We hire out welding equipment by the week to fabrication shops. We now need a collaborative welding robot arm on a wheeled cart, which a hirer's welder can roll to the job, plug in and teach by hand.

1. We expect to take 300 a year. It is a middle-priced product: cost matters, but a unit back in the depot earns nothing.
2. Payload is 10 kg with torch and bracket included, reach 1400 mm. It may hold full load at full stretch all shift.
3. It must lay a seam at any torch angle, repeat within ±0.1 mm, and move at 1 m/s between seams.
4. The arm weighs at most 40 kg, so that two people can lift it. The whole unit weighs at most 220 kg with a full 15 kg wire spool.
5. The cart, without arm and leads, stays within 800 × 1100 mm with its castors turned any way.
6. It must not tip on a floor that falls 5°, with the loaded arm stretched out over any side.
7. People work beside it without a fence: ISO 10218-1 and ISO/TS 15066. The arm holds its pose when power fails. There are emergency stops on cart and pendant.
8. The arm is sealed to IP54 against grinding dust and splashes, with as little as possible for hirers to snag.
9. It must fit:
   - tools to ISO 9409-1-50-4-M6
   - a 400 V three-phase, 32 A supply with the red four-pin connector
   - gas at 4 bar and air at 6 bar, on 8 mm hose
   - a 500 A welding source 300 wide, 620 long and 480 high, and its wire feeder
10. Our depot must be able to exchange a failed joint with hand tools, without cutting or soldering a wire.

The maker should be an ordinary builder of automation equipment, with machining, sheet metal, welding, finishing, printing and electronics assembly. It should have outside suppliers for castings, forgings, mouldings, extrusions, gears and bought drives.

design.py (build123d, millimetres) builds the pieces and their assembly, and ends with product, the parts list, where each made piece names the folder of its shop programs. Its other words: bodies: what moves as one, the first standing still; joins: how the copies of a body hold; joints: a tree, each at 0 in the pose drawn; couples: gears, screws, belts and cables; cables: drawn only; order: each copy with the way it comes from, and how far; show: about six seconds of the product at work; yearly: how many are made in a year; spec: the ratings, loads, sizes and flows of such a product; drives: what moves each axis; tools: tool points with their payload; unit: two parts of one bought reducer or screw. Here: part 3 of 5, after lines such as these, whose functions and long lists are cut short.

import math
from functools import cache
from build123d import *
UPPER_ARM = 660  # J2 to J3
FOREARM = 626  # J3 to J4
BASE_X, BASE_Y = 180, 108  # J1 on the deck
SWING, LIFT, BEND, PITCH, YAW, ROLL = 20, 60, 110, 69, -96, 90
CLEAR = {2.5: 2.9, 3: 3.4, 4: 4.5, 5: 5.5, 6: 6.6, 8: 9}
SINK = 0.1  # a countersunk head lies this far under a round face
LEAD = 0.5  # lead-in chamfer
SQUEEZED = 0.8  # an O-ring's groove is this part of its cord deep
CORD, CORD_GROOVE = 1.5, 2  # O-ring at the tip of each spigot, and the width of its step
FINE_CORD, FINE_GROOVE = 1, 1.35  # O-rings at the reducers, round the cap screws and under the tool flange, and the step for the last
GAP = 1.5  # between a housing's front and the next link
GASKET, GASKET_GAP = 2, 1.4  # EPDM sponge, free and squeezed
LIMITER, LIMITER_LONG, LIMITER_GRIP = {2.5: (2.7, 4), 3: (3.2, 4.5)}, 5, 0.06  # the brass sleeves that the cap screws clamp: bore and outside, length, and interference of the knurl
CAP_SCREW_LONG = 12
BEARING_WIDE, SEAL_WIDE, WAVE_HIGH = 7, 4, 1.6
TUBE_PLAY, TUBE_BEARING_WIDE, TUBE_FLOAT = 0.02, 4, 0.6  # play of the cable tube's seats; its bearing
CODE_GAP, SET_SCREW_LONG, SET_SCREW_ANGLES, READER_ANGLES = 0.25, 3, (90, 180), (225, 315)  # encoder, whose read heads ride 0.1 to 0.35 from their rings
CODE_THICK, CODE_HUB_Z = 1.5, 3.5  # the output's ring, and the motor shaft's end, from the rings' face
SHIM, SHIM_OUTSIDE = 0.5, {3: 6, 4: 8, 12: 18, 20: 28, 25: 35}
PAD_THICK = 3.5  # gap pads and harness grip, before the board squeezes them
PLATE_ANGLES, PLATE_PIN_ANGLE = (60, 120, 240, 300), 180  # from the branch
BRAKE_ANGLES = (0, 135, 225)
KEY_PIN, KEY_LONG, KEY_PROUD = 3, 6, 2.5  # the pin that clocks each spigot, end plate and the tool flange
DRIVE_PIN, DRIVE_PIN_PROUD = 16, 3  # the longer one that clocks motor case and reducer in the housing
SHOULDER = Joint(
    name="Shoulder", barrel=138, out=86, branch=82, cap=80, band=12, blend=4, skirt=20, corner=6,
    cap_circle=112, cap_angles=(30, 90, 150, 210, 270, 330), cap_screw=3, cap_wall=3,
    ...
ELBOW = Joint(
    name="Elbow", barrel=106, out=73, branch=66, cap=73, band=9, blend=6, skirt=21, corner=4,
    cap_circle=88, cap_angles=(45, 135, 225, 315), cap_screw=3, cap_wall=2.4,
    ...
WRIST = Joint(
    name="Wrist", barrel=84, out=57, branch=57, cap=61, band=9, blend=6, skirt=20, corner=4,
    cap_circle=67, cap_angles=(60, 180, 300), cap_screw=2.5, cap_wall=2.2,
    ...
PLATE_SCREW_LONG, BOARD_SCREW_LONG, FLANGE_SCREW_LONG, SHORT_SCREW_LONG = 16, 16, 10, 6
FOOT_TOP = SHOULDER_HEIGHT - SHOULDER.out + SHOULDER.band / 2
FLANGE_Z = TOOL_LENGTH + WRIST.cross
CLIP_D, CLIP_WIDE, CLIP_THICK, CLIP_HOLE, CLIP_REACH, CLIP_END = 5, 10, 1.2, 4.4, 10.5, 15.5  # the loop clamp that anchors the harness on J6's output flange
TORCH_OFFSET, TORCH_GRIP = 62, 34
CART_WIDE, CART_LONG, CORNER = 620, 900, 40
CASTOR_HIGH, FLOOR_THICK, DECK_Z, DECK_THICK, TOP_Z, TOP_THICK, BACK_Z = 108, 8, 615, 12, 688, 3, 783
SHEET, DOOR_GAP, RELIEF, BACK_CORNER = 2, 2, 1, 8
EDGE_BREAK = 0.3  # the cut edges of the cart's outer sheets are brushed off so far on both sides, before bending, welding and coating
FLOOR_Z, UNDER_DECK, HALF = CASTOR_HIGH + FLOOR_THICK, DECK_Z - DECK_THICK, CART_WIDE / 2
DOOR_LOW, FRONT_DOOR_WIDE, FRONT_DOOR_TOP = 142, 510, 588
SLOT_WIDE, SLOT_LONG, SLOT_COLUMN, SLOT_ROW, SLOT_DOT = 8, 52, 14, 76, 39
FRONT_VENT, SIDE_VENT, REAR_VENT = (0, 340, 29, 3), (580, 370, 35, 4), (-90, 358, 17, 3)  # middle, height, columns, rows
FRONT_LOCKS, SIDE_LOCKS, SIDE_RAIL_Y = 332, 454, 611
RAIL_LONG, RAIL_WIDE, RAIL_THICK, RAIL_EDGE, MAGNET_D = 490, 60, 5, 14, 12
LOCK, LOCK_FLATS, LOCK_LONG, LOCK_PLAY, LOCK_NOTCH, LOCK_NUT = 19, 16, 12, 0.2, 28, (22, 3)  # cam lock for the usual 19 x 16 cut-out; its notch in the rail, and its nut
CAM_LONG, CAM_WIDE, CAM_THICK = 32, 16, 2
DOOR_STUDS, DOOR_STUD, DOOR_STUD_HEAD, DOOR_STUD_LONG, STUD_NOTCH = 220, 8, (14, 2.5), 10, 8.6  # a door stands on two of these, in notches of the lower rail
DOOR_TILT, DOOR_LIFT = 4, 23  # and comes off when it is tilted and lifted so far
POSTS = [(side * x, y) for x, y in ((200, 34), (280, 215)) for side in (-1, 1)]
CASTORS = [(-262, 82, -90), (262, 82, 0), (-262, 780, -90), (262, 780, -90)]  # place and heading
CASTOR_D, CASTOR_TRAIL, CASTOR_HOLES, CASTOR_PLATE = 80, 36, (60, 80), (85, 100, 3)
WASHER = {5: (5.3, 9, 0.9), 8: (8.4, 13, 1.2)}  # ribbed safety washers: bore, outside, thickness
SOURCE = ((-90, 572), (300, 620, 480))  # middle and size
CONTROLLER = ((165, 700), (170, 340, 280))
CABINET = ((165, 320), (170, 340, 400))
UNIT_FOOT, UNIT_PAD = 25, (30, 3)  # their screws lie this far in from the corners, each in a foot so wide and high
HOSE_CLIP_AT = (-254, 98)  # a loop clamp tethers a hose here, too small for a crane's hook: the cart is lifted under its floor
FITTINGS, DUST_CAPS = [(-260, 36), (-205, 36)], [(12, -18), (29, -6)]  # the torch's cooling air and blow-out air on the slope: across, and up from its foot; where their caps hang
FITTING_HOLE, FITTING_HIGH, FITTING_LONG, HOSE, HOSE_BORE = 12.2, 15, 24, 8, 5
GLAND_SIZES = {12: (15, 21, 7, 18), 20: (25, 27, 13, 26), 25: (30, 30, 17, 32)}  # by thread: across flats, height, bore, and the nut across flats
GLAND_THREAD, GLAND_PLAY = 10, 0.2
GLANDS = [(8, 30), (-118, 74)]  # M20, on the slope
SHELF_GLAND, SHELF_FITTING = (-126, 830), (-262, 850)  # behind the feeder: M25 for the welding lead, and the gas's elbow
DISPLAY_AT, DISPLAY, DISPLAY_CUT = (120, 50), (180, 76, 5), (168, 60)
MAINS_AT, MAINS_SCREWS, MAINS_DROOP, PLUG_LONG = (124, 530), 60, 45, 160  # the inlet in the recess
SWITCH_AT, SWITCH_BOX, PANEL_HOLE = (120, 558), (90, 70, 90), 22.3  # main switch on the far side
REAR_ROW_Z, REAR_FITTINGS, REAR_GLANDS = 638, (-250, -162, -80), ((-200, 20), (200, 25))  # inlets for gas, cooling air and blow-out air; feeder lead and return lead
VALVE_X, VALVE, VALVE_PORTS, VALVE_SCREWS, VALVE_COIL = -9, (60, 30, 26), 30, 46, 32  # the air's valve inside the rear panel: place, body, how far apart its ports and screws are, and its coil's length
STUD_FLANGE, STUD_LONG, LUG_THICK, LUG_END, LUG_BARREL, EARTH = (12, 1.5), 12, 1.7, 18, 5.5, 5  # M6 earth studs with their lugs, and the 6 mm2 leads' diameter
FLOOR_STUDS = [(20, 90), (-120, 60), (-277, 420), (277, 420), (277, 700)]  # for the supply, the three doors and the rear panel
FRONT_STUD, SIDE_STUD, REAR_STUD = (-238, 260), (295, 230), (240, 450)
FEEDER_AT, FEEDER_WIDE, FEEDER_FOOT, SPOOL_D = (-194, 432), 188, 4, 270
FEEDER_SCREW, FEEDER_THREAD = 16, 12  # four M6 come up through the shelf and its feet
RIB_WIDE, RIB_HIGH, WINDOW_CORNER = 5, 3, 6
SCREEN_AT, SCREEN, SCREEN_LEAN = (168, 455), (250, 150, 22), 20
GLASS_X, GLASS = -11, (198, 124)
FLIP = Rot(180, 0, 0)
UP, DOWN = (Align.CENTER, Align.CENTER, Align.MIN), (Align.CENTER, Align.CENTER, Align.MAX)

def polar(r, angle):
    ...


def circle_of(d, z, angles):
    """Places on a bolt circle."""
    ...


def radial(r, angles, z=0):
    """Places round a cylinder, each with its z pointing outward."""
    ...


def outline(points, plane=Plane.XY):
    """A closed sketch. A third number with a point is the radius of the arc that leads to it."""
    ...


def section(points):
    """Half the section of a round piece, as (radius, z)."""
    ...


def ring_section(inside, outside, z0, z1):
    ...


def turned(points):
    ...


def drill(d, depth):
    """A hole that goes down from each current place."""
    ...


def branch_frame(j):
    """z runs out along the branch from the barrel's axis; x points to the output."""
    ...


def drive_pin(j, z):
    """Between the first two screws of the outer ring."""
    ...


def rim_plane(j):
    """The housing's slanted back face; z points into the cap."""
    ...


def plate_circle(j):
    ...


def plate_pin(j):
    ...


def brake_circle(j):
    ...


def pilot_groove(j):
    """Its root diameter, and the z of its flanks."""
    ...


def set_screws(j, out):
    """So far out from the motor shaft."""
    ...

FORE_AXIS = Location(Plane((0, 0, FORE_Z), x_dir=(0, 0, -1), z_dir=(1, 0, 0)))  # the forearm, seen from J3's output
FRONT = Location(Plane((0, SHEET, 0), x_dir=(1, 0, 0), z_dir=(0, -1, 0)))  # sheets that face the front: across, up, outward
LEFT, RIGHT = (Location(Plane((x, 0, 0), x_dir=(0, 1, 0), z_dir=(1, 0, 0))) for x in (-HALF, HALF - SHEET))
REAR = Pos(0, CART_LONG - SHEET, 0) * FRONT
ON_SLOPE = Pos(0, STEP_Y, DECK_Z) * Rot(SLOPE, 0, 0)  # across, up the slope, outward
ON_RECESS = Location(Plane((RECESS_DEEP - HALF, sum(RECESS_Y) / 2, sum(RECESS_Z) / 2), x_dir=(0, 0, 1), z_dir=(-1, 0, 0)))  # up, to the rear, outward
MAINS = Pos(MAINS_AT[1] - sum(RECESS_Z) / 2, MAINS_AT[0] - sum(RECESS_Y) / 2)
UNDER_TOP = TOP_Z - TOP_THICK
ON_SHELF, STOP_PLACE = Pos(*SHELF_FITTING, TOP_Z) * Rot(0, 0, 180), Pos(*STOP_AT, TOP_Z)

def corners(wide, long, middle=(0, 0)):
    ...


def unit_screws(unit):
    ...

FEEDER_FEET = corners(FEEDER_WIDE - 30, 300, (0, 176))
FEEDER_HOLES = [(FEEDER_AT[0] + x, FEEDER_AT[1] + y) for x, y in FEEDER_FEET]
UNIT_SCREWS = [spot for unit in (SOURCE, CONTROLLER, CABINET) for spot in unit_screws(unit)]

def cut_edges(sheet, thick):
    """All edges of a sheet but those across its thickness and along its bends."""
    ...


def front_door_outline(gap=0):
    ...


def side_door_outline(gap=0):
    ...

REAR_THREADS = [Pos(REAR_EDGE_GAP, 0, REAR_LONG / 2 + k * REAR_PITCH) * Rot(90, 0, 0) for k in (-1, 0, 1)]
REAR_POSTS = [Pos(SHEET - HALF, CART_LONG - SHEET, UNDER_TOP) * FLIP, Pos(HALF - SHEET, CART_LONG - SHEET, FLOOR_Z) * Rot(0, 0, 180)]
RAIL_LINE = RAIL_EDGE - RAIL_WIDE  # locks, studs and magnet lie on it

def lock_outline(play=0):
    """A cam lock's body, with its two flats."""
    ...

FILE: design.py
def vent(middle, height, columns, rows):
    """Staggered slots with a round hole at each end of a column: (slots, holes)."""
    slots, holes = [], []
    for k in range(columns):
        x, count = middle + (k - (columns - 1) / 2) * SLOT_COLUMN, rows - k % 2
        slots += [(x, height + (row - (count - 1) / 2) * SLOT_ROW) for row in range(count)]
        holes += [(x, height + way * ((count - 1) / 2 * SLOT_ROW + SLOT_DOT)) for way in (-1, 1)]
    return slots, holes


def vent_opening(shape):
    """The room of one opening in a panel, with its broken edges."""
    with BuildPart() as land:
        Box(2 * SLOT_LONG, 2 * SLOT_LONG, SHEET, align=UP)
        extrude(shape, SHEET, mode=Mode.SUBTRACT)
        chamfer(cut_edges(land, SHEET), EDGE_BREAK)
    with BuildPart() as opening:
        Box(1.5 * SLOT_LONG, 1.5 * SLOT_LONG, SHEET, align=UP)
        add(land.part, mode=Mode.SUBTRACT)
    return opening.part


def panel(edge, pattern, holes=(), locks=()):
    """A flat sheet with a vent; holes are (x, y, diameter)."""
    slots, dots = vent(*pattern)
    slot, dot = vent_opening(SlotOverall(SLOT_LONG, SLOT_WIDE, rotation=90)), vent_opening(Circle(SLOT_WIDE / 2))
    with BuildPart() as sheet:
        with BuildSketch() as flat:
            Polygon(*edge, align=None)
            fillet(flat.vertices(), SHEET)
            for x, y, d in holes:
                with Locations((x, y)):
                    Circle(d / 2, mode=Mode.SUBTRACT)
            for spot in locks:
                with Locations(spot):
                    add(lock_outline(LOCK_PLAY), mode=Mode.SUBTRACT)
        extrude(amount=SHEET)
        chamfer(cut_edges(sheet, SHEET), EDGE_BREAK)
        with Locations(slots):
            add(slot, mode=Mode.SUBTRACT)
        with Locations(dots):
            add(dot, mode=Mode.SUBTRACT)
    return sheet.part


FRONT_DOOR_LOCKS = [(side * FRONT_LOCKS / 2, UNDER_DECK + RAIL_LINE) for side in (-1, 1)]
SIDE_DOOR_LOCKS = [(SIDE_RAIL_Y + side * SIDE_LOCKS / 2, UNDER_TOP + RAIL_LINE) for side in (-1, 1)]
REAR_EDGE = [(x * (HALF - SHEET - 1), z) for x, z in ((-1, FLOOR_Z + 1), (1, FLOOR_Z + 1), (1, UNDER_TOP - 1), (-1, UNDER_TOP - 1))]
REAR_HOLES = [(spot.X, spot.Z, CLEAR[5] + 1) for spot in ((post * thread).position for post in REAR_POSTS for thread in REAR_THREADS)]


@cache
def make_front_door():
    return panel(front_door_outline(), FRONT_VENT, locks=FRONT_DOOR_LOCKS)


@cache
def make_side_door():
    return panel(side_door_outline(), SIDE_VENT, locks=SIDE_DOOR_LOCKS)


@cache
def make_rear_panel():
    row = [*((VALVE_X + side * VALVE_SCREWS / 2, CLEAR[5]) for side in (-1, 1)), *((x, FITTING_HOLE) for x in REAR_FITTINGS), *((x, size + GLAND_PLAY) for x, size in REAR_GLANDS)]
    return panel(REAR_EDGE, REAR_VENT, REAR_HOLES + [(x, REAR_ROW_Z, d) for x, d in row])


# ================================================================ the cart's bought units
AXLE = Pos(-CASTOR_TRAIL, 0, CASTOR_D / 2 - CASTOR_HIGH) * Rot(90, 0, 0)


@cache
def make_castor_plate():
    with BuildPart() as plate:
        with BuildSketch():
            RectangleRounded(*CASTOR_PLATE[:2], 7.5)
            with Locations(corners(*CASTOR_HOLES)):
                Circle(CLEAR[8] / 2, mode=Mode.SUBTRACT)
        extrude(amount=-CASTOR_PLATE[2])
        revolve(section([(0, -1), (23, -1), (23, -3), (29.5, -7.5), (6, -7.5), (6, -15.6), (9, -15.6), (6, -18.6), (0, -18.6)]), Axis.Z)  # ball race and king pin
    return plate.part


@cache
def make_castor_fork():
    """With the brake's pedal, pressed down."""
    with BuildPart() as fork:
        with BuildSketch(Plane.XZ):
            with Locations((-CASTOR_TRAIL, CASTOR_D / 2 - CASTOR_HIGH)):
                Circle(13)
            with Locations((-12.5, -18)):
                Rectangle(89, 10)
            make_hull()
        extrude(amount=22.5, both=True)
        with Locations((0, 0, -15.5)):
            Box(2 * CASTOR_D, 40, CASTOR_HIGH, align=DOWN, mode=Mode.SUBTRACT)
        revolve(section([(0, -13), (32, -13), (29.5, -7.55), (0, -7.55)]), Axis.Z)
        drill(12.2, 20)
        with Locations(AXLE):
            Cylinder(5, 50)
            with Locations((0, 0, 25), (0, 0, -25)):
                Cylinder(8, 5)
        with BuildSketch(Plane.XZ):
            Polygon((-50, -19), (-50, -26), (-66, -29), (-98, -42), (-99, -39.5), (-66, -24), align=None)
        extrude(amount=20, both=True)
    return fork.part


@cache
def make_castor_wheel():
    r = CASTOR_D / 2
    half = [(5.05, 19.9), (11, 19.9), (11, 6), (27, 6), (27, 15), (r - 4, 15), (r, 11)]
    return turned([*((x, -z) for x, z in half), *half[::-1]])


def entry(unit, size, x=None, y=None, z=None):
    """A gland's thread in a unit's left, right or front face, or in its top: (unit, size, place in the cart). The word that is left out names the face."""
    (middle, centre), (wide, long, high) = unit
    if z is None:
        return unit, size, Pos(x, y, FLOOR_Z + high)
    if y is None:
        return unit, size, Pos(x, centre - long / 2, z) * Rot(90, 0, 0)
    side = math.copysign(1, -middle)  # the side that faces the cart's middle
    return unit, size, Pos(middle + side * wide / 2, y, z) * Rot(0, side * 90, 0)


# Where the leads enter the units
ENTRIES = {"cabinet in": entry(CABINET, 25, y=215, z=420), "cabinet out": entry(CABINET, 25, y=175, z=240), "cabinet earth": entry(CABINET, 12, y=175, z=170), "cabinet 230 V": entry(CABINET, 20, x=165, y=440),
           "source in": entry(SOURCE, 25, x=-60, z=240), "source plus": entry(SOURCE, 25, *SHELF_GLAND), "source minus": entry(SOURCE, 25, y=760, z=550), "source feeder": entry(SOURCE, 20, x=-200, y=700),
           "source display": entry(SOURCE, 12, x=-10, y=460), "source link": entry(SOURCE, 20, y=630, z=500),
           "controller in": entry(CONTROLLER, 20, x=165, y=570), "controller link": entry(CONTROLLER, 20, x=165, y=630), "controller arm": entry(CONTROLLER, 20, x=210, y=680),
           "controller screen": entry(CONTROLLER, 20, x=130, y=700), "controller stop": entry(CONTROLLER, 12, x=220, y=620), "controller valve": entry(CONTROLLER, 12, x=110, y=820),
           "controller contactor": entry(CONTROLLER, 12, x=120, y=560), "cabinet coil": entry(CABINET, 12, x=120, y=460)}


def unit_place(unit):
    return Pos(*unit[0], FLOOR_Z)


def unit_entries(unit):
    return [(size, unit_place(unit).inverse() * place) for owner, size, place in ENTRIES.values() if owner == unit]


def make_unit(unit):
    """A case with a recessed front, a thread in each of its four feet and one for each gland."""
    (wide, long, high), (foot, lift) = unit[1], UNIT_PAD
    with BuildPart() as case:
        with Locations((0, 0, high)):
            Box(wide, long, high - lift, align=DOWN)
        chamfer(case.edges().filter_by(Axis.Y).group_by(Axis.Z)[-1], 12)
        with Locations((0, -long / 2, 0.6 * high)):
            Box(wide - 40, 12, high / 2, mode=Mode.SUBTRACT)
        with Locations([Pos(x, y) * FLIP for x, y in unit_screws(((0, 0), unit[1]))]):
            Cylinder(foot / 2, lift, align=DOWN)
            drill(8, 14)
        for size, place in unit_entries(unit):
            with Locations(place):
                drill(size, GLAND_THREAD + 1)
    return case.part


@cache
def make_door_lock():
    with BuildPart() as lock:
        revolve(section([(0, 0), (11, 0), (11, 1.5), (9.5, 3), (7.5, 3), (7.5, 2), (6.5, 2), (6.5, 3), (0, 3)]), Axis.Z)
        extrude(lock_outline(), -LOCK_LONG)
        with Locations((0, 0, -LOCK_LONG)):
            Box(7, 7, CAM_THICK, align=DOWN)  # drives the cam
        with Locations((0, 0, 3)):
            Box(2, 9, 12, mode=Mode.SUBTRACT)  # for the key, which stays in while the lock is open and pulls the door
    return lock.part


@cache
def make_lock_cam():
    """Cranked; locked, it points along x and bears on the rail's back, and a quarter turn lays it in the rail's notch."""
    root, tip, knee = -LOCK_LONG, -SHEET - RAIL_THICK, LOCK_NOTCH / 2
    face = [(-CAM_WIDE / 2, root), (knee - 1, root), (knee + 4, tip), (CAM_LONG, tip)]
    with BuildPart() as cam:
        extrude(outline(face + [(x + (knee - 1 <= x < CAM_LONG), z - CAM_THICK) for x, z in face[::-1]], Plane.XZ), CAM_WIDE / 2, both=True)
        with Locations((0, 0, root)):
            Box(7, 7, CAM_THICK, align=DOWN, mode=Mode.SUBTRACT)
    return cam.part


@cache
def make_door_stud():
    (head, thick), r = DOOR_STUD_HEAD, DOOR_STUD / 2
    return turned([(0, 0), (r, 0), (r, DOOR_STUD_LONG - thick), (head / 2, DOOR_STUD_LONG - thick), (head / 2, DOOR_STUD_LONG), (0, DOOR_STUD_LONG)])


@cache
def make_safety_washer(d):
    """Pressed flat."""
    bore, outside, thick = WASHER[d]
    return turned(ring_section(bore, outside, 0, thick))

@cache
def make_earth_stud():
    (flange, thick), end = STUD_FLANGE, STUD_FLANGE[1] + STUD_LONG
    return turned([(0, 0), (flange / 2, 0), (flange / 2, thick), (3, thick), (3, end - LEAD), (3 - LEAD, end), (0, end)])


@cache
def make_earth_lug():
    with BuildPart() as lug:
        with BuildSketch():
            with Locations((3, 0)):
                SlotCenterToCenter(6, 10)
            Circle(3.2, mode=Mode.SUBTRACT)
        extrude(amount=LUG_THICK)
        with Locations(Pos(LUG_END, 0, LUG_BARREL / 2) * Rot(0, 90, 0)):
            Cylinder(LUG_BARREL / 2, 9, align=DOWN)
    return lug.part


@cache
def make_magnet():
    return turned([(0, 0), (MAGNET_D / 2, 0), (MAGNET_D / 2, RAIL_THICK), (0, RAIL_THICK)])


def hexagon(across, z0, z1, bore=0):
    with BuildPart() as nut:
        with BuildSketch(Plane.XY.offset(z0)):
            RegularPolygon(across / 2, 6, major_radius=False)
            if bore:
                Circle(bore / 2, mode=Mode.SUBTRACT)
        extrude(amount=z1 - z0)
    return nut.part


@cache
def make_gland(d):
    across, high, bore, _ = GLAND_SIZES[d]
    neck, dome = 0.43 * across, across / 2 - 0.5
    with BuildPart() as gland:
        revolve(section([(0, -GLAND_THREAD), (d / 2, -GLAND_THREAD), (d / 2, 0), (neck, 0), (neck, high / 3), (dome, high / 3), (dome, high - 6), (bore / 2 + 2, high), (0, high)]), Axis.Z)
        add(hexagon(across, 0, 0.24 * high))
        with Locations((0, 0, high)):
            drill(bore, high + GLAND_THREAD)
    return gland.part


@cache
def make_nut(d, across, high):
    return hexagon(across, -high, 0, d)


def make_gland_nut(d):
    return make_nut(d, GLAND_SIZES[d][3], 6)


@cache
def make_earth_nut():
    """ISO 7040 M6."""
    with BuildPart() as nut:
        add(hexagon(10, 0, 5.2, 6))
        revolve(section([(3, 5.2), (4.7, 5.2), (4, 7), (3, 7)]), Axis.Z)
    return nut.part


SPIGOT = Pos(0, 0, FITTING_HIGH) * Rot(-90, 0, 0)


@cache
def make_fitting():
    """Bulkhead elbow; one hose leaves along y, the other from the thread's end."""
    with BuildPart() as fitting:
        revolve(section([(0, -12), (6, -12), (6, 0), (7, 0), (7, 22), (5, 24), (0, 24)]), Axis.Z)
        add(hexagon(17, 0, 6))
        with Locations(SPIGOT):
            Cylinder(6.5, FITTING_LONG, align=UP)
            Cylinder(HOSE_BORE / 2, FITTING_LONG, align=UP, mode=Mode.SUBTRACT)
        with Locations((0, 0, FITTING_HIGH + HOSE_BORE / 2 + LEAD)):
            drill(HOSE_BORE + 1, 40)
    return fitting.part


@cache
def make_dust_cap(x, y):
    """Hangs from a fitting by its strap while the hose is plugged in."""
    eye = FITTING_LONG - 4
    with BuildPart() as cap:
        with Locations(SPIGOT * Pos(0, 0, eye)):
            add(turned(ring_section(12.6, 17, -1, 1)))
        with BuildSketch(Plane.XY.offset(FITTING_HIGH)):
            Polygon((7, eye - 1), (x - 1, eye - 3), (x - 1, y - 1), (x + 1, y - 1), (x + 1, eye - 1), (7, eye + 1), align=None)
        extrude(amount=2.5, both=True)
        with Locations(Pos(x, y, FITTING_HIGH - 4) * Rot(-90, 0, 0)):
            Cylinder(8, 14, align=DOWN)
    return cap.part


@cache
def make_display():
    wide, high = (size - 0.4 for size in DISPLAY_CUT)
    with BuildPart() as meter:
        with BuildSketch():
            RectangleRounded(*DISPLAY[:2], 8)
        extrude(amount=DISPLAY[2])
        Box(wide, high, 22, align=DOWN)
        with Locations([(x, -8, DISPLAY[2]) for x in (-35, 35)]):
            Box(50, 22, 1, mode=Mode.SUBTRACT)  # volts and amps
        for side in (-1, 1):  # spring catches
            extrude(outline([(side * wide / 2, -TOP_THICK), (side * (wide / 2 + 0.8), -TOP_THICK), (side * wide / 2, -TOP_THICK - 8)], Plane.XZ), 8, both=True)
    return meter.part


PLUG = Pos(0, 0, 30) * Rot(0, -MAINS_DROOP, 0)  # the plug's axis, from the inlet's base


@cache
def make_mains_socket():
    with BuildPart() as socket:
        Box(MAINS_SCREWS + 18, MAINS_SCREWS + 18, 12, align=UP)
        Box(64, 66, 34, align=UP)
        with Locations(PLUG):
            Box(60, 62, 40, align=UP)
        with Locations(PLUG * Pos(0, 0, 40)):
            drill(46, 22)
        with Locations([Pos(x, y) * FLIP for x, y in corners(MAINS_SCREWS, MAINS_SCREWS)]):
            drill(5, 11)
        with Locations(FLIP):
            drill(25, GLAND_THREAD)
    return socket.part


@cache
def make_mains_plug():
    """The cord's connector, with its lid lying open."""
    with BuildPart() as plug:
        revolve(section([(0, 18), (23, 18), (23, 40), (29, 40), (29, 72), (27, 76), (25, 130), (22, 138), (16, 138), (16, 150), (0, 150)]), Axis.Z)
        with Locations(Pos(25, 0, 82) * Rot(0, 84, 0)):
            Cylinder(33, 12, align=UP)
        with Locations((36, 0, 48)):
            Box(16, 26, 16)
    return plug.part


@cache
def make_plug_nut():
    with BuildPart() as nut:
        add(hexagon(42, 138, PLUG_LONG))
        with Locations((0, 0, 152)):
            drill(32, 14)
    return nut.part


@cache
def make_stop_body():
    return turned([(0, -47), (10.5, -47), (10.5, -13), (11, -13), (11, 0), (14.75, 0), (14.75, 11), (9, 11), (9, 15), (0, 15)])


@cache
def make_stop_head():
    return turned([(0, 15), (8, 15), (8, 20), (20, 22), (20, 31), (0, 39, -29)])


@cache
def make_air_valve():
    """z runs in from the rear panel."""
    wide, high, deep = VALVE
    with BuildPart() as valve:
        Box(wide, high, deep, align=UP)
        with Locations((wide / 2 + VALVE_COIL / 2, 0, deep / 2)):
            Box(VALVE_COIL, high - 8, deep - 4)
        with Locations([(side * VALVE_PORTS / 2, 0, deep) for side in (-1, 1)]):
            drill(HOSE_BORE, 10)
        with Locations([Pos(side * VALVE_SCREWS / 2, 0) * FLIP for side in (-1, 1)]):
            drill(5, 8)
    return valve.part


SWITCH_ENTRIES = [Pos(side * 22, 0, -SHEET - SWITCH_BOX[2]) * FLIP for side in (-1, 1)]


@cache
def make_main_switch_body():
    """In its own insulating box, behind the wall."""
    with BuildPart() as body:
        with Locations((0, 0, -SHEET)):
            Box(*SWITCH_BOX, align=DOWN)
            Cylinder(11, SHEET + 8, align=UP)
        with Locations(SWITCH_ENTRIES):
            drill(25, GLAND_THREAD + 1)
    return body.part


@cache
def make_main_switch_handle():
    """Front plate with its central nut, and the grip, switched on."""
    with BuildPart() as handle:
        Cylinder(32, 10, align=UP)
        Cylinder(19, 16, align=UP)
        Box(12, 44, 32, align=UP)
        with Locations(FLIP):
            drill(22, 9)
    return handle.part


FEEDER_SIDE = [(341, FEEDER_FOOT), (3, FEEDER_FOOT), (-12, 60), (-37, 156), (-30, 193), (135, 272), (324, 210), (341, 150)]
FEEDER_WINDOWS = [[(98, 215), (119, 197), (137, 124), (0, 124), (2, 176)], [(126, 95), (139, 70), (96, 36), (13, 38), (6, 92)]]
FEEDER_RIBS = [[(-32, 157), (-26, 190), (135, 267), (321, 206)], [(132, 248), (319, 179)], [(314, 162), (135, 36)], [(148, 118), (-7, 118)]]
FEEDER_RIVETS = [(145, 232), (290, 167), (159, 106), (192, 89), (199, 36), (312, 196)]
FEEDER_BARS, BAR_SLOTS = [(130, 260), (92, 242)], (-65, -37, -12)
RATING_PLATE, CONTROL_SOCKET, GAS_NIPPLE = ((-38, 122), (74, 46)), (-14, 76), (-58, 76)  # across and up on the gear head
SPOOL = Pos(0, 323, 150) * Rot(0, 90, 0)
PANEL = Pos(-25, 12, 200) * Rot(55, 0, 0)
FEEDER_KNOBS = ((-8, 25), (6, -22))
TORCH_SOCKET = (62, -45, 107)
HEAD_FRONT, HEAD_BACK, GAS_BORE = -15, 65, 4  # the gear head's faces, and the gas's way through it and its valve, which is drawn open
FRONT_WALL = (FEEDER_WIDE / 2 + 34, 98)  # width and height of the wall under the rating plate
LEAD_SOCKET, PLUG_REACH = (-58, 122), 70  # on the gear head's back: the control lead's socket, and how far the plugs stand out
LANE_X = 68  # leads and hose pass the spool so far to each side of the feeder's middle
SOCKET_FLANGE, SOCKET_SCREWS, BEZEL, BEZEL_CORNER = 32, 24, 3, 10


def feeder_seat():
    """The flange on which the feed unit sits in the gear head."""
    return Pos(-30, 35, 0) * turned([(0, 126), (24, 126), (24, 134), (16, 134), (16, 146), (0, 146)])


def on_gear_head(x, z):
    return Pos(x, HEAD_FRONT, z) * Rot(90, 0, 0)


def behind_gear_head(x, z):
    return Pos(x, HEAD_BACK, z) * Rot(-90, 0, 0)


WELD_SOCKET = behind_gear_head(TORCH_SOCKET[0], TORCH_SOCKET[2])


@cache
def make_feeder_frame():
    """y runs back from its front, z up from the shelf."""
    half = FEEDER_WIDE / 2
    with BuildPart() as frame:
        for side in (-1, 1):
            outer = Plane.YZ.offset(side * half)
            with BuildSketch(outer) as plate:
                Polygon(*FEEDER_SIDE[::-1], align=None)
                for window in FEEDER_WINDOWS:
                    Polygon(*window[::-1], align=None, mode=Mode.SUBTRACT)
                fillet([corner for wire in plate.face().inner_wires() for corner in wire.vertices()], WINDOW_CORNER)
            extrude(amount=-side * 8)
            with BuildSketch(outer):
                for a, b in (pair for rib in FEEDER_RIBS for pair in zip(rib, rib[1:])):
                    SlotCenterPoint((Vector(a) + Vector(b)) / 2, b, RIB_WIDE)
                with Locations(FEEDER_RIVETS):
                    Circle(3.5)
            extrude(amount=side * RIB_HIGH)
        with Locations((0, 172, 12)):
            Box(FEEDER_WIDE, 338, 12 - FEEDER_FOOT, align=DOWN)
        with Locations([(0, y, z) for y, z in FEEDER_BARS]):  # carrying bars
            Box(FEEDER_WIDE, 26, 10)
        with Locations([(x, *FEEDER_BARS[1]) for x in BAR_SLOTS]):
            Box(10, 6, 10, mode=Mode.SUBTRACT)
        with Locations((half - 4, 135, 268)):  # the side cover's latch
            Cylinder(9, 16, align=UP)
        with Locations((-30, (HEAD_FRONT + HEAD_BACK) / 2, 12)):  # gear head
            Box(92, HEAD_BACK - HEAD_FRONT, 134, align=UP)
        with BuildSketch(Plane.XZ.offset(-HEAD_FRONT)):  # its face runs on to the side plate, and steps down to the motor
            Polygon((8 - half, 42), (FRONT_WALL[0] - half, 42), (FRONT_WALL[0] - half - 6, FRONT_WALL[1]), (14, FRONT_WALL[1]), (14, 146), (8 - half, 146), align=None)
        extrude(amount=-8)
        with Locations(on_gear_head(*GAS_NIPPLE)):
            drill(GAS_BORE, HEAD_BACK - HEAD_FRONT)
        add(feeder_seat(), mode=Mode.SUBTRACT)
        with Locations(Pos(0, 12, 42) * Rot(0, 90, 0)):  # motor, with the rim of its end cover
            Cylinder(31, FEEDER_WIDE - 8)
            with Locations((0, 0, half - 12)):
                Cylinder(33, 10)
        with Locations(SPOOL):
            Cylinder(12, FEEDER_WIDE)
            with Locations((0, 0, -53), (0, 0, 53)):
                Cylinder(30, 6)
        with Locations([Pos(x, y, FEEDER_FOOT) * FLIP for x, y in FEEDER_FEET]):
            Cylinder(7, FEEDER_THREAD + 2, align=DOWN)
            drill(6, FEEDER_THREAD)
    return frame.part


@cache
def make_feeder_controls():
    """Panel with the spindles for the current and voltage knobs, feed rolls, pressure knob and torch socket."""
    with BuildPart() as controls:
        with Locations(PANEL):
            Box(92, 100, 20, align=DOWN)
        with BuildSketch(Plane(PANEL)):  # the bezel round the knobs
            RectangleRounded(92, 100, BEZEL_CORNER)
            RectangleRounded(92 - 2 * BEZEL, 100 - 1.5 * BEZEL, BEZEL_CORNER - BEZEL, mode=Mode.SUBTRACT)
        extrude(amount=BEZEL)
        with Locations((-30, 40, 146)):
            Box(80, 50, 40, align=UP)
        with Locations((47, 35, 112)):
            Box(62, 60, 56)
        with Locations((25, 35, 165)):
            Box(40, 20, 20)
        with Locations(Pos(*TORCH_SOCKET) * Rot(-90, 0, 0)):
            Cylinder(22, 55, align=UP)
        with Locations(Pos(50, 20, 168) * Rot(90, 0, 0)):
            Cylinder(24, 34)
            Cylinder(9, 20, align=UP)
        with Locations((50, 22, 140)):
            Cylinder(9, 20, align=UP)
        with Locations([PANEL * Pos(*spot) for spot in FEEDER_KNOBS]):
            Cylinder(3, 12, align=UP)
        add(feeder_seat())
        add(make_feeder_frame(), mode=Mode.SUBTRACT)
    return controls.part


@cache
def make_feeder_foot():
    return turned([(CLEAR[6] / 2, 0), (10, 0), (12, FEEDER_FOOT), (CLEAR[6] / 2, FEEDER_FOOT)])


@cache
def make_feeder_knob():
    return turned([(0, 12), (3, 12), (3, 0), (22, 0), (22, 3), (15, 5), (13, 18), (0, 18)])


@cache
def make_feeder_plate():
    """Rating plate with a raised border."""
    middle, (wide, high) = RATING_PLATE
    with BuildPart() as plate:
        with Locations(on_gear_head(*middle)):
            Box(wide, high, 2, align=UP)
            with Locations((0, 0, 2)):
                Box(wide - 6, high - 6, 2, mode=Mode.SUBTRACT)
    return plate.part


@cache
def make_feeder_socket():
    """Six poles, on a square flange with four screws. The one in front, for a hand torch's trigger, stays empty."""
    with BuildPart() as socket:
        with BuildSketch():
            RectangleRounded(SOCKET_FLANGE, SOCKET_FLANGE, 4)
        extrude(amount=3)
        revolve(section([(0, 3), (13, 3), (13, 16), (10, 16), (10, 6), (0, 6)]), Axis.Z)
        with Locations([(x, y, 3) for x, y in corners(SOCKET_SCREWS, SOCKET_SCREWS)]):
            Cylinder(2.5, 1.5, align=UP)
    return socket.part


@cache
def make_control_plug():
    """Its coupling nut is screwed on to the socket."""
    return turned([(0, 6), (9.9, 6), (9.9, 16), (13, 16), (13, 7), (15, 7), (15, 22), (12, 24), (12, PLUG_REACH - 15), (8, PLUG_REACH), (0, PLUG_REACH)])


@cache
def make_weld_socket():
    return turned([(0, 0), (15, 0), (15, 22), (6.5, 22), (6.5, 4), (0, 4)])


@cache
def make_weld_plug():
    """Its 13 mm pin locks in the socket by a turn."""
    return turned([(0, 5), (6.52, 5), (6.52, 22), (15, 22), (15, PLUG_REACH - 18), (10, PLUG_REACH), (0, PLUG_REACH)])


@cache
def make_feeder_nipple():
    r = GAS_BORE / 2
    return turned([(r, 0), (11, 0), (11, 2), (7, 2), (7, 9), (5, 10), (5, 16), (r, 16)])


@cache
def make_spool():
    r = SPOOL_D / 2
    half = [(12, 50), (r, 50), (r, 46), (r - 14, 46)]
    return turned([*((x, -z) for x, z in half), *half[::-1]])


SCREEN_FACE = Pos(0, 0, 14) * Rot(90 - SCREEN_LEAN, 0, 0) * Pos(0, SCREEN[1] / 2)


@cache
def make_screen_case():
    with BuildPart() as case:
        with BuildSketch(Plane(SCREEN_FACE)):
            RectangleRounded(*SCREEN[:2], 8)
        extrude(amount=-SCREEN[2])
        with Locations(SCREEN_FACE * Pos(GLASS_X, 0)):
            Box(*GLASS, 2, mode=Mode.SUBTRACT)
        with Locations(SCREEN_FACE * Pos(18 - SCREEN[0] / 2, SCREEN[1] / 2, -SCREEN[2] / 2) * Rot(-90, 0, 0)):
            Cone(7, 4, 12, align=UP)
        for x in (-70, 70):  # stand
            extrude(outline([(-8, 0), (110, 0), (110, 6), (52, 100), (6, 12), (-8, 8)], Plane.YZ.offset(x)), 5, both=True)
    return case.part


@cache
def make_screen_glass():
    with BuildPart() as glass:
        with Locations(SCREEN_FACE * Pos(GLASS_X, 0)):
            Box(*GLASS, 1, align=DOWN)
    return glass.part


@cache
def make_screen_stop():
    return turned([(0, 0), (9, 0), (9, 8), (15, 10), (15, 16), (0, 21, -25)])


@cache
def make_screen_grip():
    with BuildPart() as switch:
        with BuildSketch():
            SlotOverall(60, 20, rotation=90)
        extrude(amount=8)
    return switch.part


# ================================================================ where the axes lie
def on_output(output, j):
    """The housing whose branch sits on that output flange."""
    return output * FLIP * Pos(0, 0, -j.branch - j.mid) * branch_frame(j).inverse()


def on_tube(link, long, j):
    """The housing whose branch sits on the far end of that link."""
    return link * Pos(0, 0, long) * FLIP * branch_frame(j).inverse()


BASE = Pos(BASE_X, BASE_Y, DECK_Z)
OUT_1 = BASE * Pos(0, 0, FOOT_TOP + GAP) * FLIP
CASE_1 = OUT_1 * Rot(0, 0, 180 - SWING)
OUT_2 = CASE_1 * branch_frame(SHOULDER) * Pos(0, 0, SHOULDER.branch + SHOULDER.mid) * FLIP
CASE_2 = OUT_2 * Rot(0, 0, -90 - LIFT)
UPPER = CASE_2 * branch_frame(SHOULDER)
CASE_3 = on_tube(UPPER, UPPER_ARM, ELBOW)
OUT_3 = CASE_3 * Rot(0, 0, 180 + BEND)
FORE = OUT_3 * FORE_AXIS
CASE_4 = on_tube(FORE, FOREARM, WRIST)
OUT_4 = CASE_4 * Rot(0, 0, 180 + PITCH)
CASE_5 = on_output(OUT_4, WRIST)
OUT_5 = CASE_5 * Rot(0, 0, YAW)
CASE_6 = on_output(OUT_5, WRIST)
OUT_6 = CASE_6 * Rot(0, 0, ROLL)
TOOL = OUT_6 * Pos(0, 0, FLANGE_Z)
TORCH = TOOL * Pos(TORCH_OFFSET, 0, 0)
FEEDER = Pos(*FEEDER_AT, TOP_Z)
STAND = Pos(*SCREEN_AT, TOP_Z)
WORLD = Pos()

# ================================================================ copies, joins and the order of assembly
PLACES, BODIES, JOINS = {}, {"cart": []}, []
X, Y, Z = Vector(1, 0, 0), Vector(0, 1, 0), Vector(0, 0, 1)


def point(place, *local):
    return [round(v, 3) for v in (place * Pos(*local)).position]


def way(place, local=Z):
    return [round(v, 6) for v in (place * Pos(local)).position - place.position]


def copy(piece, place, body="cart"):
    PLACES.setdefault(piece, []).append(place)
    name = f"{piece}-{len(PLACES[piece])}"
    BODIES.setdefault(body, []).append(name)
    return name


def put(names, place=WORLD, local=Z, travel=200):
    return {"put": [names] if isinstance(names, str) else names, "from": way(place, local), "travel": travel}


def group(name, first, *steps):
    return {"group": name, "steps": [{"put": [first]}, *steps]}


def fasten(piece, places, body="cart", travel=60):
    """Steps for screws or pins, each along its own z; parallel ones go in together."""
    steps = []
    for place in places:
        step = put(copy(piece, place, body), place, Z, travel)
        if steps and steps[-1]["from"] == step["from"]:
            steps[-1]["put"] += step["put"]
        else:
            steps.append(step)
    return steps


def join(how, first, *others):
    JOINS.extend([first, other, how] for other in others)


def seat_screws(seat, place, body, piece=None):
    return fasten(piece or f"Sunk screw M{seat.screw}x{seat.length}", [place * spot for spot in radial(seat.outside / 2 - SINK, seat.angles)], body, 25)


def close_socket(j, place, body):
    """The ring of screws round a socket, and the band that is stretched over them."""
    return [*seat_screws(j.seat, place, body), {"put": [copy(f"{j.name} band", place, body)], "in_place": "opened"}]


def key_pin(place, j, body, owner):
    return pressed("Key pin", [place * radial(j.seat.spigot / 2 + KEY_PROUD - KEY_LONG, [0])[0]], body, owner, 10)[0]


def pressed(piece, places, body, owner, travel=20):
    """Dowels that are pressed into their owner, each against its place's z."""
    steps = fasten(piece, places, body, travel)
    join("press", owner, *(name for step in steps for name in step["put"]))
    return steps


def o_ring(bore, cord, place, body, travel=20):
    """In a groove whose floor lies at the place; it is squeezed from along z."""
    return put(copy(f"O-ring {bore:g}x{cord:g}", place * Pos(0, 0, SQUEEZED * cord / 2), body), place, Z, travel)


def spigot_ring(j, place, body):
    """The place is the socket's ring of screws, with z toward its floor."""
    return o_ring(j.seat.spigot - 2 * CORD_GROOVE, CORD, place * Pos(0, 0, j.band / 2 + 1 - SQUEEZED * CORD), body)


def rod(d, long):
    return f"Screw M{d}x{long}"


AXES, CAP_STEPS, CASTOR_JOINTS = {}, [], []


def build_joint(axis, j, case, out, fixed, moving):
    """One joint: its housing stands at case on the body fixed, its output at out on the body moving. Gives the steps that build it."""
    spinning = f"{axis} rotor"

    def part(piece, place=WORLD, body=fixed):
        return copy(f"{j.name} {piece}", (out if body == moving else case) * place, body)

    def front(names, travel=200):
        return put(names, case, Z, travel)

    def back(names, travel=200):
        return put(names, case, -Z, travel)

    def from_behind(piece, d, z, angles):
        return fasten(piece, [case * spot * FLIP for spot in circle_of(d, z, angles)], fixed)

    housing, motor_case, plate, cap = (part(piece) for piece in ("housing", "motor case", "end plate", "cap"))
    shaft, rotor, cam, hub, disc, motor_ring = (part(piece, body=spinning) for piece in ("motor shaft", "rotor", "wave generator", "brake hub", "brake disc", "motor encoder ring"))
    stator, windings, hat, roller, brake, armature, slide = (part(piece) for piece in ("stator", "windings", "flexspline", "roller outer ring", "brake magnet", "brake armature", "slide ring"))
    spline, race, flange, tube, output_ring = (part(piece, body=moving) for piece in ("circular spline", "roller inner ring", "output flange", "cable tube", "output encoder ring"))
    bearings = [[part("bearing inner ring", Pos(0, 0, z), spinning), part("bearing outer ring", Pos(0, 0, z))] for z in (j.floor_z, j.rear_z - BEARING_WIDE)]
    steady = [part(f"tube bearing {ring} ring", Pos(0, 0, j.reader_z - TUBE_BEARING_WIDE), body) for ring, body in (("inner", moving), ("outer", fixed))]
    spring, spiral = part("wave spring", Pos(0, 0, j.lip_z - WAVE_HIGH)), part("spiral ring", Pos(0, 0, j.rear_z))
    shaft_seal = part("shaft seal", Pos(0, 0, j.lip_z + 1.5 + SEAL_WIDE) * FLIP)
    output_seal = part("output seal", Pos(0, 0, -1.7 - SEAL_WIDE))
    nose_seal = part("nose seal", Pos(0, 0, GAP - SEAL_WIDE), moving)
    nut, guard = part("tube nut", Pos(0, 0, j.top) * FLIP, moving), part("cable guard", Pos(0, 0, j.tube_z), moving)
    reader, carrier = part("encoder reader", Pos(0, 0, j.carrier_z)), part("carrier plate", Pos(0, 0, j.spacer_z))
    grip, lane_grip = part("harness grip", Pos(0, 0, j.spacer_z - PAD_THICK)), part("lane grip", Pos(0, 0, j.spacer_z))
    tube_shim = part("tube shim", Pos(0, 0, j.code_z + CODE_THICK), moving)
    front_ring = copy(f"O-ring {j.front_ring}x{FINE_CORD}", out * Pos(0, 0, sum(pilot_groove(j)[1:]) / 2), moving)
    pads = [part("gap pad", Pos(side * j.pad[0], j.pad[1], j.spacer_z)) for side in (-1, 1)]
    board = part("drive board", Pos(0, 0, j.board_z) * FLIP)
    gasket = part("gasket", Location(rim_plane(j).offset(GASKET_GAP - GASKET)))

    join("glue", shaft, rotor, bearings[0][0])  # retaining compound
    join("press", shaft, cam, hub)  # the hub clamps the rear bearing
    join("glue", motor_case, stator)
    join("press", motor_case, shaft_seal)
    join("press", housing, output_seal)
    join("press", flange, nose_seal)
    join("glue", tube, output_ring, steady[0])  # with its nut off, the tube comes out at the back with both on it
    join("press", tube, guard)
    join("glue", carrier, *pads)  # they are self-adhesive
    join("press", carrier, lane_grip)
    join("glue", cap, gasket)
    AXES[axis] = dict(size=j, case=case, out=out, fixed=fixed, moving=moving, motor=[stator, rotor], gears=[cam, spline], housing=housing)

    posts = [case * Pos(x, y, z - LIMITER_LONG) for x, y, z in j.lugs()]
    limiters = pressed(f"Limiter M{j.cap_screw}", posts, fixed, cap)
    post_rings = [o_ring(LIMITER[j.cap_screw][1], FINE_CORD, post * Pos(0, 0, LIMITER_LONG - SQUEEZED * FINE_CORD), fixed) for post in posts]
    CAP_STEPS.extend([back(lane_grip, 40), group(f"{axis} cap", cap, *limiters, put(gasket, case * Location(rim_plane(j)), -Z, 30), *post_rings), back(f"@{axis} cap", 60),
                      *fasten(rod(j.cap_screw, CAP_SCREW_LONG), [post * FLIP for post in posts], fixed)])
    return group(
        axis, housing,
        group(f"{axis} drive", motor_case, *pressed("Drive pin", [case * drive_pin(j, j.shoulder_z - DRIVE_PIN_PROUD)], fixed, motor_case),
              *pressed("Key pin", [case * plate_pin(j) * FLIP * Pos(0, 0, KEY_PROUD - KEY_LONG)], fixed, motor_case), back([stator, windings]), back(spring),
              group(f"{axis} shaft", shaft, back(rotor), front(bearings[0])), back(f"@{axis} shaft"),
              group(f"{axis} end plate", plate, front(bearings[1]), {"put": [spiral], "in_place": "wound"}), back(f"@{axis} end plate"),
              *from_behind(rod(j.small, PLATE_SCREW_LONG), plate_circle(j), j.brake_z, PLATE_ANGLES), front(shaft_seal),
              back(hub), back([brake, armature, disc]), *from_behind(rod(j.small, j.brake_screw), brake_circle(j), j.brake_z - j.brake_long, BRAKE_ANGLES),
              back(motor_ring), *fasten(f"Set screw M2.5x{SET_SCREW_LONG}", [case * spot for spot in set_screws(j, SET_SCREW_LONG)], spinning),
              *from_behind(f"{j.name} pillar shim", j.pillar_circle, j.brake_z, j.pillar_angles), *from_behind(f"{j.name} pillar", j.pillar_circle, j.brake_z - SHIM, j.pillar_angles),
              o_ring(j.rear_ring, FINE_CORD, case * Pos(0, 0, j.case_z - SQUEEZED * FINE_CORD), fixed, 60), front([hat, roller, race, spline, cam])),
        front(f"@{axis} drive"), *fasten(rod(j.bolt, j.ring_screw), [case * spot for spot in circle_of(j.ring_circle, j.ring_z, j.bolt_angles)], fixed), front(output_seal), front(slide),
        group(f"{axis} output", flange, back(nose_seal), {"put": [front_ring], "in_place": "opened"}, key_pin(out * Pos(0, 0, j.mid), j, moving, flange)), front(f"@{axis} output"),
        *fasten(rod(j.bolt, j.spline_screw), [out * spot for spot in circle_of(j.spline_circle, j.spline_seat, j.bolt_angles)], moving), spigot_ring(j, out * Pos(0, 0, j.mid), moving),
        group(f"{axis} tube", tube, back(tube_shim), back(output_ring), back(steady)), back(f"@{axis} tube"), front(nut), front(guard),
        group(f"{axis} carrier", carrier, front(reader), *fasten(rod(2.5, SHORT_SCREW_LONG), [case * spot for spot in circle_of(j.reader_circle, j.reader_z, READER_ANGLES)], fixed),
              back(pads)), back(f"@{axis} carrier"), back(grip),
        *from_behind(f"{j.name} spacer", j.pillar_circle, j.spacer_z, j.pillar_angles), back(board),
        *from_behind(rod(j.small, BOARD_SCREW_LONG), j.pillar_circle, j.parts_z, j.pillar_angles))


def gland(size, place, wall=0):
    """Screwed into a thread, or held in a wall by its nut."""
    steps = [put(copy(f"Gland M{size}", place), place, Z, 12)]
    return steps + ([put(copy(f"Gland nut M{size}", place * Pos(0, 0, -wall)), place, -Z, 9)] if wall else [])


def locked(screw, d, places, travel=60):
    """Screws on safety washers."""
    return [*fasten(f"Safety washer M{d}", places, travel=travel), *fasten(screw, [place * Pos(0, 0, WASHER[d][2]) for place in places], travel=travel)]


def lug_place(stud):
    return stud * Pos(0, 0, STUD_FLANGE[1])


def earth_stud(sheet, place):
    """The stud is welded on before the coat, and masked; the lug points along the place's x."""
    stud = copy("Earth stud", place)
    join("weld", sheet, stud)
    return [put(stud, place, Z, 20), put(copy("Earth lug", lug_place(place)), place, Z, 20), put(copy("Earth nut", lug_place(place) * Pos(0, 0, LUG_THICK)), place, Z, 20)]


FRAME_EARTHS = [Pos(x, y, FLOOR_Z) * Rot(0, 0, heading) for (x, y), heading in zip(FLOOR_STUDS, (180, 180, -90, -90, 90))]
PANEL_EARTHS = [FRONT * Pos(*FRONT_STUD) * FLIP * Rot(0, 0, 90), LEFT * Pos(*SIDE_STUD, SHEET), RIGHT * Pos(*SIDE_STUD) * FLIP, REAR * Pos(*REAR_STUD, SHEET) * Rot(0, 0, -90)]
INLET_BASE, MAIN_SWITCH = ON_RECESS * MAINS, RIGHT * Pos(*SWITCH_AT, SHEET)
INLET_GLAND = INLET_BASE * Pos(0, 0, -SHEET) * FLIP


def on_rear(x):
    return REAR * Pos(x, REAR_ROW_Z) * FLIP


AIR_VALVE = REAR * Pos(VALVE_X, REAR_ROW_Z, SHEET)


def hang_door(piece, place, face, locks, earth, magnets):
    """The face is the door's outer one. It is set on its studs, swung shut on to the magnets, and locked."""
    door, middle = copy(piece, place), (locks[0][0] + locks[1][0]) / 2
    outer, edge = [place * Pos(*spot) * face for spot in locks], place * Pos(middle, DOOR_LOW) * face
    out = Vector(way(edge))
    studs = [copy("Door stud", place * Pos(middle + side * DOOR_STUDS / 2, FLOOR_Z - RAIL_LINE) * face * Pos(0, 0, -SHEET) * FLIP) for side in (-1, 1)]
    join("weld", door, *studs)
    join("magnet", door, *magnets)
    fitted = [put(studs, edge, -Z, 20), *earth_stud(door, earth), *fasten("Door lock", outer, travel=30), put([copy("Lock nut", spot * Pos(0, 0, -SHEET)) for spot in outer], edge, -Z, 20)]
    swing = {"put": [f"@{door.lower()}"], "turn": {"at": point(edge, 0, 0, 0), "axis": list(Z.cross(out)), "angle": DOOR_TILT}, "path": [[0, 0, DOOR_LIFT], list(out * 60)]}
    cams = [copy("Lock cam", spot * Rot(0, 0, turn)) for spot, turn in zip(outer, (0, 180))]
    return [group(door.lower(), door, *fitted), swing, *({"put": [cam], "path": [list(out * -60), [0, 0, -150], [0, CART_LONG, 0]]} for cam in cams)]


def set_feeder():
    """It is screwed down from inside the cart."""
    feeder = [copy(piece, FEEDER) for piece in ("Feeder frame", "Feeder controls", "Feeder plate")] + [copy("Feeder knob", FEEDER * PANEL * Pos(*spot)) for spot in FEEDER_KNOBS] + [copy("Wire spool", FEEDER * SPOOL)]
    sockets = (("Feeder socket", on_gear_head(*CONTROL_SOCKET)), ("Feeder nipple", on_gear_head(*GAS_NIPPLE)), ("Feeder control socket", behind_gear_head(*LEAD_SOCKET)), ("Feeder nipple", behind_gear_head(*GAS_NIPPLE)))
    fitted = [copy("Feeder foot", FEEDER * Pos(*spot)) for spot in FEEDER_FEET] + [copy(piece, FEEDER * place) for piece, place in sockets]
    leads = [copy("Feeder welding socket", FEEDER * WELD_SOCKET), copy("Feeder welding plug", FEEDER * WELD_SOCKET), copy("Feeder control plug", FEEDER * behind_gear_head(*LEAD_SOCKET))]
    join("glue", feeder[0], feeder[2], *fitted)  # the feeder comes with its plate, feet and sockets screwed on and its knobs on their spindles
    join("glue", feeder[1], leads[0])
    join("press", *leads[:2])
    join("press", feeder[1], *feeder[3:5])
    screws = [copy(rod(6, FEEDER_SCREW), Pos(x, y, UNDER_TOP) * FLIP) for x, y in FEEDER_HOLES]
    return [put(feeder + fitted + leads, travel=120), *({"put": [screw], "path": [[0, 0, -200], [-x, 0, 0], [0, CART_LONG, 0]]} for screw, (x, _) in zip(screws, FEEDER_HOLES))]

def build_cart():
    floor = copy("Floor", Pos(0, 0, CASTOR_HIGH))
    posts = [copy("Deck post", Pos(x, y, FLOOR_Z) * Rot(0, 0, 180)) for x, y in POSTS]
    rear_posts = [copy("Rear post", place) for place in REAR_POSTS]
    nose, recess, deck, top = copy("Nose wall", WORLD), copy("Recess", ON_RECESS), copy("Deck", Pos(0, 0, UNDER_DECK)), copy("Top", WORLD)
    sides = [copy("Side frame", place) for place in (LEFT, RIGHT)]
    steps, magnets = [{"put": [floor]}, put(nose, travel=600), put(recess, WORLD, X, 80), put(sides, travel=600)], []
    earths = [(place.position.X, *earth_stud(floor, place)) for place in FRAME_EARTHS]
    insides = [(nose, FRONT, UNDER_DECK, deck), (sides[0], LEFT * Pos(SIDE_RAIL_Y, 0, SHEET) * Rot(0, 180, 0), UNDER_TOP, top), (sides[1], RIGHT * Pos(SIDE_RAIL_Y, 0, 0), UNDER_TOP, top)]
    for wall, place, z, roof in insides:
        low = place * Pos(0, FLOOR_Z) * Rot(0, 0, 180)
        rails = [copy("Rail", place * Pos(0, z)), copy("Rail", low)]
        steps.append(put(rails, place, -Z, 80))
        join("weld", wall, *rails)
        join("weld", floor, rails[1])
        join("weld", roof, rails[0])
        pair = [copy("Door magnet", rail * Pos(0, RAIL_LINE, -RAIL_THICK)) for rail in (place * Pos(0, z), low)]
        for rail, magnet in zip(rails, pair):
            join("glue", rail, magnet)
        magnets.append(put(pair, place, Z, 30))
    steps += [*(stud for _, stud, *_ in earths), put(posts + rear_posts, travel=600), put(deck), put(top), *magnets]
    steps += [{"put": step["put"], "path": [[0, 0, 75], [-x, 0, 0], [0, CART_LONG, 0]]} for x, _, *rest in earths for step in rest]
    # MAG welds, stitched on the thin sheets
    join("weld", floor, nose, *sides, *posts, *rear_posts)
    join("weld", nose, recess, *sides)
    join("weld", deck, nose, *posts)
    join("weld", top, deck, *sides, *rear_posts)
    for side, rear_post in zip(sides, rear_posts):
        join("weld", side, rear_post)

    for k, (x, y, heading) in enumerate(CASTORS, 1):
        place = Pos(x, y, CASTOR_HIGH)
        fork = place * Rot(0, 0, heading)
        parts = [copy("Castor plate", place), copy("Castor fork", fork, f"fork {k}"), copy("Castor wheel", fork * AXLE, f"wheel {k}")]
        steps.append(put(parts, WORLD, -Z, 30))
        CASTOR_JOINTS.extend([{"name": f"castor {k} swivel", "type": "hinge", "on": "cart", "moves": f"fork {k}", "at": point(fork, 0, 0, 0), "axis": way(fork), "holds_by": parts[:2]},
                              {"name": f"castor {k} wheel", "type": "hinge", "on": f"fork {k}", "moves": f"wheel {k}", "at": point(fork * AXLE, 0, 0, 0), "axis": way(fork * AXLE), "holds_by": parts[1:]}])
        for hole in corners(*CASTOR_HOLES):
            seat, side = place * Pos(*hole, -CASTOR_PLATE[2]) * FLIP, math.copysign(60, Vector(hole).dot(Vector(polar(1, heading + 90))))
            steps += [{"put": [name], "path": [[0, 0, -13], [*polar(side, heading + 90), 0]]} for name in (copy("Safety washer M8", seat), copy("Button screw M8x12", seat * Pos(0, 0, WASHER[8][2])))]
    mains = [copy("Mains socket", INLET_BASE), copy("Mains plug", INLET_BASE * PLUG), copy("Plug nut", INLET_BASE * PLUG)]
    join("press", *mains[:2])  # held by the spring of its contacts and the catch on its lid
    steps += [put(mains, INLET_BASE, Z, 100), *fasten("Button screw M5x12", [INLET_GLAND * Pos(*spot) for spot in corners(MAINS_SCREWS, MAINS_SCREWS)], travel=30), *gland(25, INLET_GLAND)]
    steps += [group("main switch", copy("Main switch body", MAIN_SWITCH), *(step for place in SWITCH_ENTRIES for step in gland(25, MAIN_SWITCH * place))), put("@main switch", MAIN_SWITCH, -Z, 100),
              put(copy("Main switch handle", MAIN_SWITCH), MAIN_SWITCH, Z, 20)]
    for spot, colour in zip(FITTINGS, ("Red", "Black")):
        place = ON_SLOPE * Pos(*spot)
        fitting, dust_cap = copy("Hose fitting", place), copy(f"{colour} dust cap", place)
        join("press", fitting, dust_cap)  # the eye of its strap is stretched over the spigot
        steps += [put(fitting, place, Z, 40), {"put": [copy("Fitting nut", place * Pos(0, 0, -TOP_THICK))], "path": [[-12 * v for v in way(place)], [10, 0, 0], [0, CART_LONG, 0]]}, put(dust_cap, place, Y, 8)]
    steps += [step for size, place in [*((20, ON_SLOPE * Pos(*spot)) for spot in GLANDS), (25, Pos(*SHELF_GLAND, TOP_Z))] for step in gland(size, place, TOP_THICK)]
    display = copy("Display", ON_SLOPE * Pos(*DISPLAY_AT))
    join("snap", display, top)
    clip = Pos(*HOSE_CLIP_AT, DECK_Z)
    steps += [put(display, ON_SLOPE, Z, 40), *fasten("Hose clip", [clip]), *fasten("Button screw M5x12", [clip * Pos(0, 0, 2 * CLIP_THICK)])]
    steps += [put([copy("Stop button body", STOP_PLACE), copy("Stop button head", STOP_PLACE)], travel=60),
              {"put": [copy("Stop button nut", STOP_PLACE * Pos(0, 0, -TOP_THICK))], "path": [[0, 0, -60], [-50, 0, 0], [0, CART_LONG, 0]]}]
    steps += [put(copy("Hose fitting", ON_SHELF), travel=40), {"put": [copy("Fitting nut", ON_SHELF * Pos(0, 0, -TOP_THICK))], "path": [[0, 0, -12], [50, 0, 0], [0, CART_LONG, 0]]}]
    doors = ("Front door", FRONT, Pos(0, 0, SHEET), FRONT_DOOR_LOCKS), ("Side door", LEFT, FLIP, SIDE_DOOR_LOCKS), ("Side door", RIGHT, Pos(0, 0, SHEET), SIDE_DOOR_LOCKS)
    for door, stud, step in zip(doors, PANEL_EARTHS, magnets):
        steps += hang_door(*door, stud, step["put"])
    steps += set_feeder()
    for name, unit in (("Switch cabinet", CABINET), ("Controller", CONTROLLER), ("Welding source", SOURCE)):
        steps += [group(name.lower(), copy(name, unit_place(unit)), *(step for owner, size, place in ENTRIES.values() if owner == unit for step in gland(size, place))), put(f"@{name.lower()}", WORLD, Y, 800)]
    steps += locked("Button screw M8x20", 8, [Pos(x, y, CASTOR_HIGH) * FLIP for x, y in UNIT_SCREWS])

    rear = copy("Rear panel", REAR)
    fitted = [*earth_stud(rear, PANEL_EARTHS[3]), *(step for x, size in REAR_GLANDS for step in gland(size, on_rear(x), SHEET)),
              put(copy("Air valve", AIR_VALVE), AIR_VALVE, Z, 20), *locked("Button screw M5x8", 5, [on_rear(VALVE_X + side * VALVE_SCREWS / 2) for side in (-1, 1)])]
    for place in map(on_rear, REAR_FITTINGS):
        fitted += [put(copy("Hose fitting", place), place, Z, 40), put(copy("Fitting nut", place * Pos(0, 0, -SHEET)), place, -Z, 12)]
    steps += [group("rear panel", rear, *fitted), put("@rear panel", WORLD, Y, 60), *locked("Button screw M5x8", 5, [REAR * Pos(x, z) * FLIP for x, z, _ in REAR_HOLES])]
    return steps
